We build four-stroke motorcycle engines and need a silent (inverted-tooth) timing chain to drive the camshaft from the crankshaft.
The sprockets, guide blades and tensioner are already fixed.

1. Volume: 500,000 chains a year.
2. Sprockets: 17 teeth on the crank and 34 on the cam, 6.35 mm pitch, 6.7 mm wide, with plain sides and no groove. Their straight flanks seat a 60 degree wedge, 2.55 mm from the pitch points. The tips are 32.2 and 66.4 mm across, with R0.5 corners. The roots lie 4.3 mm inside the pitch circle.
3. Length: 106 pitches round the loop. Each pitch, pulled taut, must be within 0.03 mm of 6.35 mm.
4. Fitting: the cam sprocket is off its shaft when the chain goes on. The chain is never opened in service.
5. Load: the pull pulsates up to 1,000 N. The chain must not crack within the engine's life, and must not break below 9 kN.
6. Room: the blades have channels 12 mm wide. The chain's back may stand at most 3.2 mm outside the pitch line.
7. Mass: 250 g at most.
8. Wear: the tensioner can follow 4 mm of lengthening, which must last 30,000 km. The only lubrication is engine oil, at up to 130 °C.
9. Safety: the chain must keep itself on the sprockets sideways, and no piece may work loose inside the engine.
10. Maker: a drive-chain and metal-parts works with presses, toolmaking, turning, grinding, cold forming, heat treatment, plating and automatic assembly. It can call on the usual suppliers of bar, strip, wire, castings, mouldings and sintered parts.

**Design reasoning**

**What the sprockets and the pull demand**

The loop is 106 × 6.35 = 673.1 mm long. Each joint bends 360/17 = 21.2° on the crank sprocket and 10.6° on the cam. It does this on every lap under a pull of up to 1,000 N, in oil.

Lengthening of 4 mm over 106 joints allows 0.038 mm of wear per joint, so the joint surfaces must be hard.

The sprockets have no groove, so the chain has to be guided from outside their 6.7 mm width. The 12 mm channels limit it from the other side. The number and thickness of the plates must fit between these two.

**How many plates across**

Rows alternate along the chain. A joint row has only toothed plates, which swing on the pins. A guide row has toothed plates in the middle and a guide plate on each face. With 0.04 mm between layers, the choices are:

| Lacing (joint × guide row) | Result | Verdict |
|---|---|---|
| 3 × 4, 1.0 mm plates | 5.24 mm between guides | Will not go over the 6.7 mm sprocket |
| 3 × 4, 1.4 mm toothed plates | 7.24 mm between guides; six shear faces on the pin | Fits, but the 1.27 mm web beside the hole is narrower than the strip is thick, which is hard on the punches |
| **4 × 5, 1.0 mm plates** | 7.32 mm between guides; eight shear faces | Chosen |
| 5 × 6, 1.0 mm plates | About 13 mm over the pins, about 270 g | Too wide and too heavy |

Each pin carries nine plates: guide, joint, middle, joint, middle, joint, middle, joint, guide. The stack is 9 × 1.0 + 8 × 0.04 = 9.32 mm. The guides clear the sprocket by (7.32 − 6.7)/2 = 0.31 mm a side.

**Closed for good**

A removable link would need guides that slip off their pins, and so would give up the press fit in one row. The cam sprocket is off when the chain is fitted, so nothing calls for such a link. All 53 guide rows are the same.

**A tooth that seats and an arch that survives**

The outer flanks of the toothed plate enclose 60° and lie 2.55 mm from the pin centres, as the sprockets require. The tips reach 3.9 mm below the pin line, which leaves about 0.4 mm to the sprocket roots. The back is 2.8 mm above the pin line.

Between the teeth, an arch of R1.0 lets the sprocket tooth in. Its crown is 0.6 mm below the pin line. The crank sprocket's tip comes to 0.88 mm, so 0.28 mm is left at the crown. At the tooth corners I estimate 0.13 mm on the crank and 0.06 mm on the cam.

The arch sets the strength. The section above it is 3.4 mm high and its middle lies 1.1 mm off the line of pull, so it bends as well as stretches. Fully yielded, it carries as much as 1.85 mm² in plain tension. At 1,680 MPa that gives 4 × 1.85 × 1,680 = 12.4 kN, or about 12 kN with the edges rounded. An arch cut up to the pin line would give the tooth more room, but the same sum then gives 7.8 kN, under the 9 kN asked.

Tearing from arch to hole comes first. I estimate 10.6 kN for it and rate the chain at 10.3 kN.

**One plate for two places**

Middle plates could be pressed onto the pins, but that needs a second stamping with smaller holes. I let them slip on, so one toothed plate fills all 371 places.

The running holes are 2.50 mm on a 2.42 mm pin. If they stood at the full pitch, the play would lengthen every joint row and leave the middle plates idle. I set them closer by exactly that play: 6.35 − 0.08 = 6.27 mm. Pulled taut, every plate at nominal size then bears at 6.35 mm.

**Guides that hold the pins but do not hog the pull**

The guide holes are 2.385 mm, 0.035 mm under the pin. This grip stops the pin turning and sets the chain's width.

A plain guide would be much stiffer than the plates beside it and would draw the pull to the pin's ends. A round-bottomed notch in its back leaves a section 3.46 mm high, 1.64 mm off the line of pull. That section yields about six times as much as an unnotched one. I estimate that each guide takes 260 N of the 1,000 N at mean sizes, and up to 440 N at the ends of the tolerances.

The holes are 6.335 mm apart because the press fit opens the notch and brings the pins out to the pitch. Below the pin line the guides reach as far as the teeth, so they overlap the sides of the sprocket.

**Pins that wear slowly and stay in**

A pin's section is 4.60 mm². At 9 kN its eight faces average 9,000/8/4.60 = 245 MPa in shear. The faces beside the guides carry the most: at 26 per cent of the pull they see 9,000 × 0.26/4.60 = 509 MPa, which calls for a tough core. The joints must also wear slowly, so that core gets a carburised case.

The press fit alone might creep under a pulsating pull, so both ends are staked. They swell to 2.65 mm across the chain, against the guide's 2.385 mm hole. The ends are carburised too, so they are softened before staking and I keep the swelling small.

**Materials and processes at this volume**

| Piece | Per chain | Material | Process | What it asks of the shape |
|---|---|---|---|---|
| Toothed plate | 371 | C45 strip, 50 HRC | Progressive die; holes, flanks and arch shaved; barrel, harden, temper | One thickness, round corners, webs no narrower than the strip is thick |
| Guide plate | 106 | C45 strip, 48 HRC | Progressive die, holes shaved; barrel, harden, temper, sort by hole size | Round-bottomed notch; tempered softer to bear the press fit |
| Pin | 106 | 16MnCr5 wire, about 60 HRC at the surface, softer at the ends | Crop and square in a header, carburise in bulk, temper at 180 °C, soften the ends, grind centreless, polish, sort by size, stake in the chain | Plain cylinder with rounded rims |

At 185 million toothed plates a year, dedicated dies and feeders are justified. No finished parts are bought in, only strip, wire and oil.

**Lacing and closing the loop**

1. Take pins and guides of one size class for the whole chain, and press two pins into each far guide.
2. Lay joint plates across neighbouring guides, then middle plates, and go on in turn, with all teeth facing the same way.
3. Press on the near guides to a stop that leaves the side play.
4. Bring the two ends together and close the loop with a last guide row.
5. Stake every pin at both ends.
6. Pre-stress the loop, check its length and free joints, and oil it.

**Check against the brief**

| Need | Verdict |
|---|---|
| 500,000 a year | Met: all pieces come from strip or wire on automatic tools |
| Sprocket fit | To be tested: it fits at nominal sizes, but with only an estimated 0.06 mm at the tooth corners on the cam |
| 106 pitches, each within 0.03 mm | To be tested: 6.330 to 6.370 mm, but only if the dies hold the hole spans within 0.005 mm |
| Fits without opening | Met: closed loop |
| No break below 9 kN | To be tested; estimated 10.6 kN |
| No cracking at 1,000 N | Not met at the worst tolerances: unmatched, the guide reaches 1.02 of its fatigue allowance, and what matching gains is not yet worked out; otherwise to be tested |
| 12 mm channel | Met: 10.9 mm over the pins, and 0.24 mm left on the near side when the chain floats fully across |
| Back within 3.2 mm | Met: 2.8 mm, under 2.9 mm with joint play |
| 250 g | Met: 214 g specified; full nominal sizes add up to about 225 g |
| 4 mm of wear in 30,000 km | To be tested |
| Oil at 130 °C | Met: the plates are tempered far above that, and the pins at 180 °C |
| Stays on the sprockets | Met: guides on both faces |
| No loose pieces | To be tested: press fit and staking, with the pin ends softened |

Three trade-offs remain:

- **Guide notch.** It passes 1.05 mm from each hole. The press fit leaves a high standing stress there, and at its tightest it yields the steel. With unmatched pieces I estimate 0.80 to 1.02 of the fatigue allowance across the tolerances, so the worst combination exceeds it. Pins and guides are therefore sorted into two classes, under and over nominal size, the guides by their smaller hole, and small pins go into small holes. With holes within 0.009 mm of size and pins within 0.006 mm, the tightest fit falls from 0.035 + 0.009 + 0.006 = 0.050 mm to 0.035 + 0.009 = 0.044 mm. The stress at the notch has still to be worked out for that fit and 440 N, so I count the need as missed. If it exceeds the allowance, the notch needs a milder shape, which the model does not have. Matching does not even out the pull, so matched chains must still be fatigue tested with guides that take the full 440 N.
- **Staked ends.** A carburised end may crack when it is spread, and a fragment or a freed guide could lock the engine under a rider. The ends are therefore softened ahead of staking, but only where they stand out of the guides: inside the plates the pin must stay hard for the press fit, the shear and the wear. A short induction pulse heats the ends of the loose pin to about 650 °C, while water-cooled jaws grip the 9.32 mm that will lie within the stack. Trial pins must be cut open to show that the softening stops there.
- **Hole spans.** If the holes are reamed on a jig instead of shaved in the die, the spans scatter more and the plates must be sorted.

design.py (build123d, millimetres) builds the pieces and their assembly, and ends with product, the parts list, where each made piece names the folder of its shop programs. Its other words: bodies: what moves as one, the first standing still; joins: how the copies of a body hold; joints: a tree, each at 0 in the pose drawn; loops: pins that close a linkage; order: each copy with the way it comes from, and how far; show: about six seconds of the product at work; stands: false if it is held, hung or bolted down; set: formed after fitting; limp: a chain's hinge; part_of: the larger machine; yearly: how many are made in a year; spec: the ratings, loads, sizes and flows of such a product; tolerances: datums, sizes and fits that matter, by piece.

FILE: design.py
"""Silent cam timing chain: 6.35 mm pitch, 4 x 5 lacing, endless, 106 pitches."""
from cmath import phase, rect
from itertools import accumulate
from math import acos, atan, cos, degrees, pi, radians, sin, tan

from build123d import *


# Both plates
PITCH = 6.35
THICKNESS = 1.0
BACK = 2.8              # pin line to the plate's back
TIP = 3.9               # pin line to the tooth tips
# Flanks and arch mate with the engine's sprockets for 1/4 inch silent cam chain (the makers' form; ASME B29.2 has no such pitch):
# straight flanks 2.55 from the pitch points, tips 32.2 across on 17 teeth and 66.4 on 34, tip corners R0.5, 6.7 wide
FLANK = 2.55            # pin centre to each straight flank
FLANK_ANGLE = 30
SHOULDER_R = 2.5
EDGE_R = 0.15           # from the die and the barrel
HOLE_LIMIT = 0.009      # plus or minus, on the shaved holes after hardening

# Pin
PIN_D = 2.42
PIN_LENGTH = 10.9       # over the staked ends; the far end is like the near one
RIM_R = 0.4             # leads the pin into the plates
STAKE_LENGTH = 2.45     # the staked end, along the chain
STAKE_SPREAD = 2.65     # and across it
STAKE_SWELL = 0.2
STAKE_BAND = 1.1        # the flat left between the two facets
STAKE_ANGLE = 20

# Toothed plate
ARCH = 0.6              # pin line to the crown of the arch, which takes the sprocket's tooth
RUNNING_HOLE = 2.5      # turns on the pin
RUNNING_SPAN = PITCH - (RUNNING_HOLE - PIN_D)   # every plate bears at the pitch and takes its share of the pull

# Guide plate
NOTCH_WIDTH = 4.4
NOTCH_R = 1.1
NOTCH_LIP_R = 1.5
HOLLOW_R = 8            # the edge that runs beside the sprocket
HOLLOW_ANGLE = 15
PRESS_HOLE = PIN_D - 0.035      # at least 0.02 tight on the pin
PRESS_SPAN = PITCH - 0.015      # the press fit opens the notch and brings the pins to the pitch

# Lacing
LAYERS = 9              # guide, then joint and middle plates in turn, then guide
SIDE_PLAY = 0.04        # between two layers
STACK = LAYERS * THICKNESS + (LAYERS - 1) * SIDE_PLAY

FOLDED = [
    0, 0, 0, 0, 0, 0, 0, 0, 0, 0, 0, 68, 100, 171, 202, 205, 193, 172, 183, 178, 182, 177, 180, 175, 192, 88, 7,
    -6, 0, -3, 2, -2, 3, -6, 20, 21, 24, 71, 116, 134, 183, 184, 193, 177, 182, 177, 182, 172, 182, 194, 137,
    21, 8, -1, -6, 1, -2, 1, 1, 16, -3, 6, 78, 108, 181, 209, 221, 175, 183, 177, 181, 173, 181, 182, 197, 206,
    248, 265, 296, 367, 373, 359, 359, 356, 360, 359, 362, 357, 375, 374, 296, 190, 202, 175, 182, 178, 182,
    177, 178, 177, 188, 210, 258, 265]
LIFTED = [
    0, 0, 0, 0, 0, 0, 0, 0, 0, 0, 0, 25, 54, 84, 106, 129, 152, 176, 197, 213, 222, 223, 215, 198, 170, 133,
    100, 76, 61, 51, 47, 48, 53, 62, 73, 85, 97, 108, 119, 129, 140, 152, 164, 172, 177, 178, 176, 169, 157,
    140, 119, 94, 76, 64, 57, 54, 56, 61, 69, 81, 96, 113, 135, 160, 186, 206, 218, 226, 233, 239, 246, 253,
    261, 269, 277, 282, 283, 281, 275, 271, 278, 295, 317, 338, 355, 367, 370, 366, 352, 330, 305, 277, 252,
    236, 227, 223, 223, 229, 240, 255, 275, 295, 302, 308, 315, 332]
ROWS = len(FOLDED) + 2
GUIDE_ROWS = range(0, ROWS, 2)
BEND_IN, BEND_BACK = 73, -117       # one joint between straight rows, until plates of one layer meet
WORKING_PULL = 1000                 # newtons; the rated breaking load is 10300, and a joint row's four arches bear 12200
CRANK_TEETH, CAM_TEETH = 17, 34     # the engine's sprockets
CRANK_ROW = 20                      # the row that first meets the crank sprocket
CLOSING_JOINTS = (38, 76)           # these follow the others and keep the loop closed


def mirrored(half):
    """Corners (x, y, radius) of a symmetric plate, from those at x >= 0. The teeth point to +y."""
    return half + [(-x, y, r) for x, y, r in reversed(half) if x]


SLOPE, HOLLOW_SLOPE = tan(radians(FLANK_ANGLE)), tan(radians(HOLLOW_ANGLE))
POINT_Y = FLANK / sin(radians(FLANK_ANGLE))     # where a tooth's flanks would meet, in line with its pin
CROTCH_Y = POINT_Y - PITCH / 2 / SLOPE          # and where the two inner flanks would
SETBACK = 1 / sin(radians(FLANK_ANGLE)) - 1     # of such a point, for each millimetre of its radius
TIP_R, ARCH_R = (POINT_Y - TIP) / SETBACK, (ARCH - CROTCH_Y) / SETBACK
SHOULDER = (PITCH / 2 + (POINT_Y + BACK) * SLOPE, -BACK, SHOULDER_R)
TOOTHED_CORNERS = mirrored([SHOULDER, (PITCH / 2, POINT_Y, TIP_R), (0, CROTCH_Y, ARCH_R)])

HOLLOW_Y = TIP - TIP_R + TIP_R / cos(radians(HOLLOW_ANGLE)) - PITCH / 2 * HOLLOW_SLOPE
HEEL_X = (PITCH / 2 + (POINT_Y - HOLLOW_Y) * SLOPE) / (1 + SLOPE * HOLLOW_SLOPE)
GUIDE_CORNERS = mirrored([(0, NOTCH_WIDTH / 2 / SLOPE - BACK, NOTCH_R), (NOTCH_WIDTH / 2, -BACK, NOTCH_LIP_R), SHOULDER,
                          (HEEL_X, HOLLOW_Y + HEEL_X * HOLLOW_SLOPE, TIP_R), (0, HOLLOW_Y, HOLLOW_R)])


def plate(corners, hole, span):
    with BuildPart() as part:
        with BuildSketch() as outline:
            Polygon(*[(x, y) for x, y, _ in corners], align=None)
            for x, y, radius in corners:
                fillet(outline.vertices().sort_by_distance((x, y, 0))[0], radius)
        extrude(amount=THICKNESS / 2, both=True)
        fillet(part.edges().filter_by(Plane.XY), EDGE_R)
        with GridLocations(span, 0, 2, 1):
            Hole(hole / 2)
    return part.part


def make_toothed_plate():
    return plate(TOOTHED_CORNERS, RUNNING_HOLE, RUNNING_SPAN)


def make_guide_plate():
    return plate(GUIDE_CORNERS, PRESS_HOLE, PRESS_SPAN)


def make_pin():
    """The pin as staked: two facets on each rounded end swell it over the guide plate."""
    with BuildPart() as pin:
        with BuildSketch(Plane.XY.offset(STACK / 2 + STAKE_SWELL)) as head:
            Ellipse(STAKE_LENGTH / 2, STAKE_SPREAD / 2)
        extrude(amount=(PIN_LENGTH - STACK) / 2 - STAKE_SWELL)
        fillet(pin.edges().sort_by(Axis.Z)[-1], RIM_R)
        for side in (-1, 1):
            facet = Plane((0, side * STAKE_BAND / 2, PIN_LENGTH / 2)).rotated((-side * STAKE_ANGLE, 0, 0))
            split(bisect_by=facet, keep=Keep.BOTTOM)
        with BuildSketch(Plane.XY.offset(STACK / 2)) as neck:
            Circle(PIN_D / 2)
        loft([neck.sketch, head.sketch])
        mirror(about=Plane.XY)
        Cylinder(PIN_D / 2, STACK)
    return pin.part


def closed(headings):
    """Adds the two rows that join the strand's end to its start."""
    gap = -sum(rect(PITCH, radians(h)) for h in headings)
    way, spread = degrees(phase(gap)) % 360, degrees(acos(abs(gap) / 2 / PITCH))
    return [*headings, way - spread, way + spread]


def on_sprockets(rows_run):
    """Headings of the rows round the two sprockets, after the chain has run on by so many rows."""
    free_rows = (ROWS - (CRANK_TEETH + CAM_TEETH) / 2) / 2
    taper = atan((CAM_TEETH - CRANK_TEETH) / (2 * pi) / free_rows) / pi
    on_crank, on_cam = CRANK_TEETH * (0.5 - taper), CAM_TEETH * (0.5 + taper)
    cam_row = CRANK_ROW + (ROWS + on_crank - on_cam) / 2
    return [360 / CRANK_TEETH * min(max(row - rows_run - CRANK_ROW, 0), on_crank)
            + 360 / CAM_TEETH * min(max(row - rows_run - cam_row, 0), on_cam) for row in range(ROWS)]


HEADINGS = closed(FOLDED)
PINS = list(accumulate((rect(PITCH, radians(h)) for h in HEADINGS), initial=BACK * 1j))     # as x + zj
BENDS = [HEADINGS[row] - HEADINGS[row - 1] for row in range(ROWS)]


def pin_at(row):
    return (PINS[row].real, 0, PINS[row].imag)


def pin_place(row):
    return Location(pin_at(row), (90, 0, HEADINGS[row - row % 2]))


def plate_place(row, layer):
    return Location(pin_at(row), (90, 0, HEADINGS[row])) * Pos(PITCH / 2, 0, (layer - LAYERS // 2) * (THICKNESS + SIDE_PLAY))


GUIDES = [(row, layer) for layer in (0, LAYERS - 1) for row in GUIDE_ROWS]
TOOTHED = [(row, layer) for layer in range(1, LAYERS - 1) for row in range(layer % 2, ROWS, 2)]

if __name__ == "__main__":
    guide_plate, toothed_plate, pin = make_guide_plate(), make_toothed_plate(), make_pin()
    assembly = Compound(children=[
        *[plate_place(row, layer) * guide_plate for row, layer in GUIDES],  # Guide plate
        *[plate_place(row, layer) * toothed_plate for row, layer in TOOTHED],  # Toothed plate
        *[pin_place(row) * pin for row in range(ROWS)],  # Pin
    ])

PLATE_NAMES = {place: f"{name}-{n}" for name, places in (("Guide plate", GUIDES), ("Toothed plate", TOOTHED))
               for n, place in enumerate(places, 1)}
PIN_NAMES = [f"Pin-{row + 1}" for row in range(ROWS)]
PIN_AXIS = [0, -1, 0]
TEMPER_BROWN = "#9c8468 steel"


def row_pins(row):
    return PIN_NAMES[row:row + 2] if row in GUIDE_ROWS else []


def put(names):
    return {"put": names, "from": PIN_AXIS, "travel": PIN_LENGTH}


def lay(layers):
    return [put([name]) for layer in layers for (_, n), name in PLATE_NAMES.items() if n == layer]


def move_to(headings):
    return {f"joint {row}": headings[row] - headings[row - 1] - BENDS[row] for row in range(1, ROWS) if row not in CLOSING_JOINTS}


product = {
    "name": "Silent cam timing chain",
    "yearly": 500000,
    "part_of": "four-stroke motorcycle engine",
    "stands": False,        # at work it hangs on the two sprockets
    "pieces": {
        "Guide plate": {"folder": "guide_plate", "material": "steel C45", "finish": TEMPER_BROWN},
        "Toothed plate": {"folder": "toothed_plate", "material": "steel C45", "finish": TEMPER_BROWN},
        "Pin": {"folder": "pin", "material": "case-hardening steel 16MnCr5", "finish": "polished steel", "set": True}},
    # A joint row's four plates are loose on their two pins, as are the middle plates; each row is one body
    "bodies": {f"row {row}": [name for (r, _), name in PLATE_NAMES.items() if r == row] + row_pins(row) for row in range(ROWS)},
    "joins": [[pin, PLATE_NAMES[row, layer], how] for row, layer in GUIDES for pin in row_pins(row) for how in ("press", "stake")],
    "joints": [{"name": f"joint {row}", "type": "hinge", "on": f"row {row - 1}", "moves": f"row {row}", "at": pin_at(row),
                "axis": PIN_AXIS, "range": [BEND_BACK - BENDS[row], BEND_IN - BENDS[row]], "limp": True} for row in range(1, ROWS)],
    "loops": [{"between": [f"row {ROWS - 1}", "row 0"], "at": pin_at(0), "axis": PIN_AXIS}],
    "order": [*lay([0]), put(PIN_NAMES), *lay(range(1, LAYERS))],
    "show": [{"move": move_to(LIFTED), "seconds": 1.5}, {"move": move_to(on_sprockets(0)), "seconds": 1.5},
             *[{"move": move_to(on_sprockets(rows)), "seconds": 0.75, "steady": True} for rows in (2, 4, 6, 8)]],
    "tolerances": {name: {"features": [{"at": [side * span / 2, hole / 2, 0], "size": [-HOLE_LIMIT, HOLE_LIMIT]} for side in (-1, 1)]}
                   for name, hole, span in (("Guide plate", PRESS_HOLE, PRESS_SPAN), ("Toothed plate", RUNNING_HOLE, RUNNING_SPAN))},
    # The sprocket pushes on the outer flanks of several rows; one pin pulls through a guide row and a joint row
    "spec": {"grams": 214, "size": [None, PIN_LENGTH, None],
             "loads": [{"on": PIN_NAMES[3], "newtons": WORKING_PULL, "way": [1, 0, 0]}]},
}
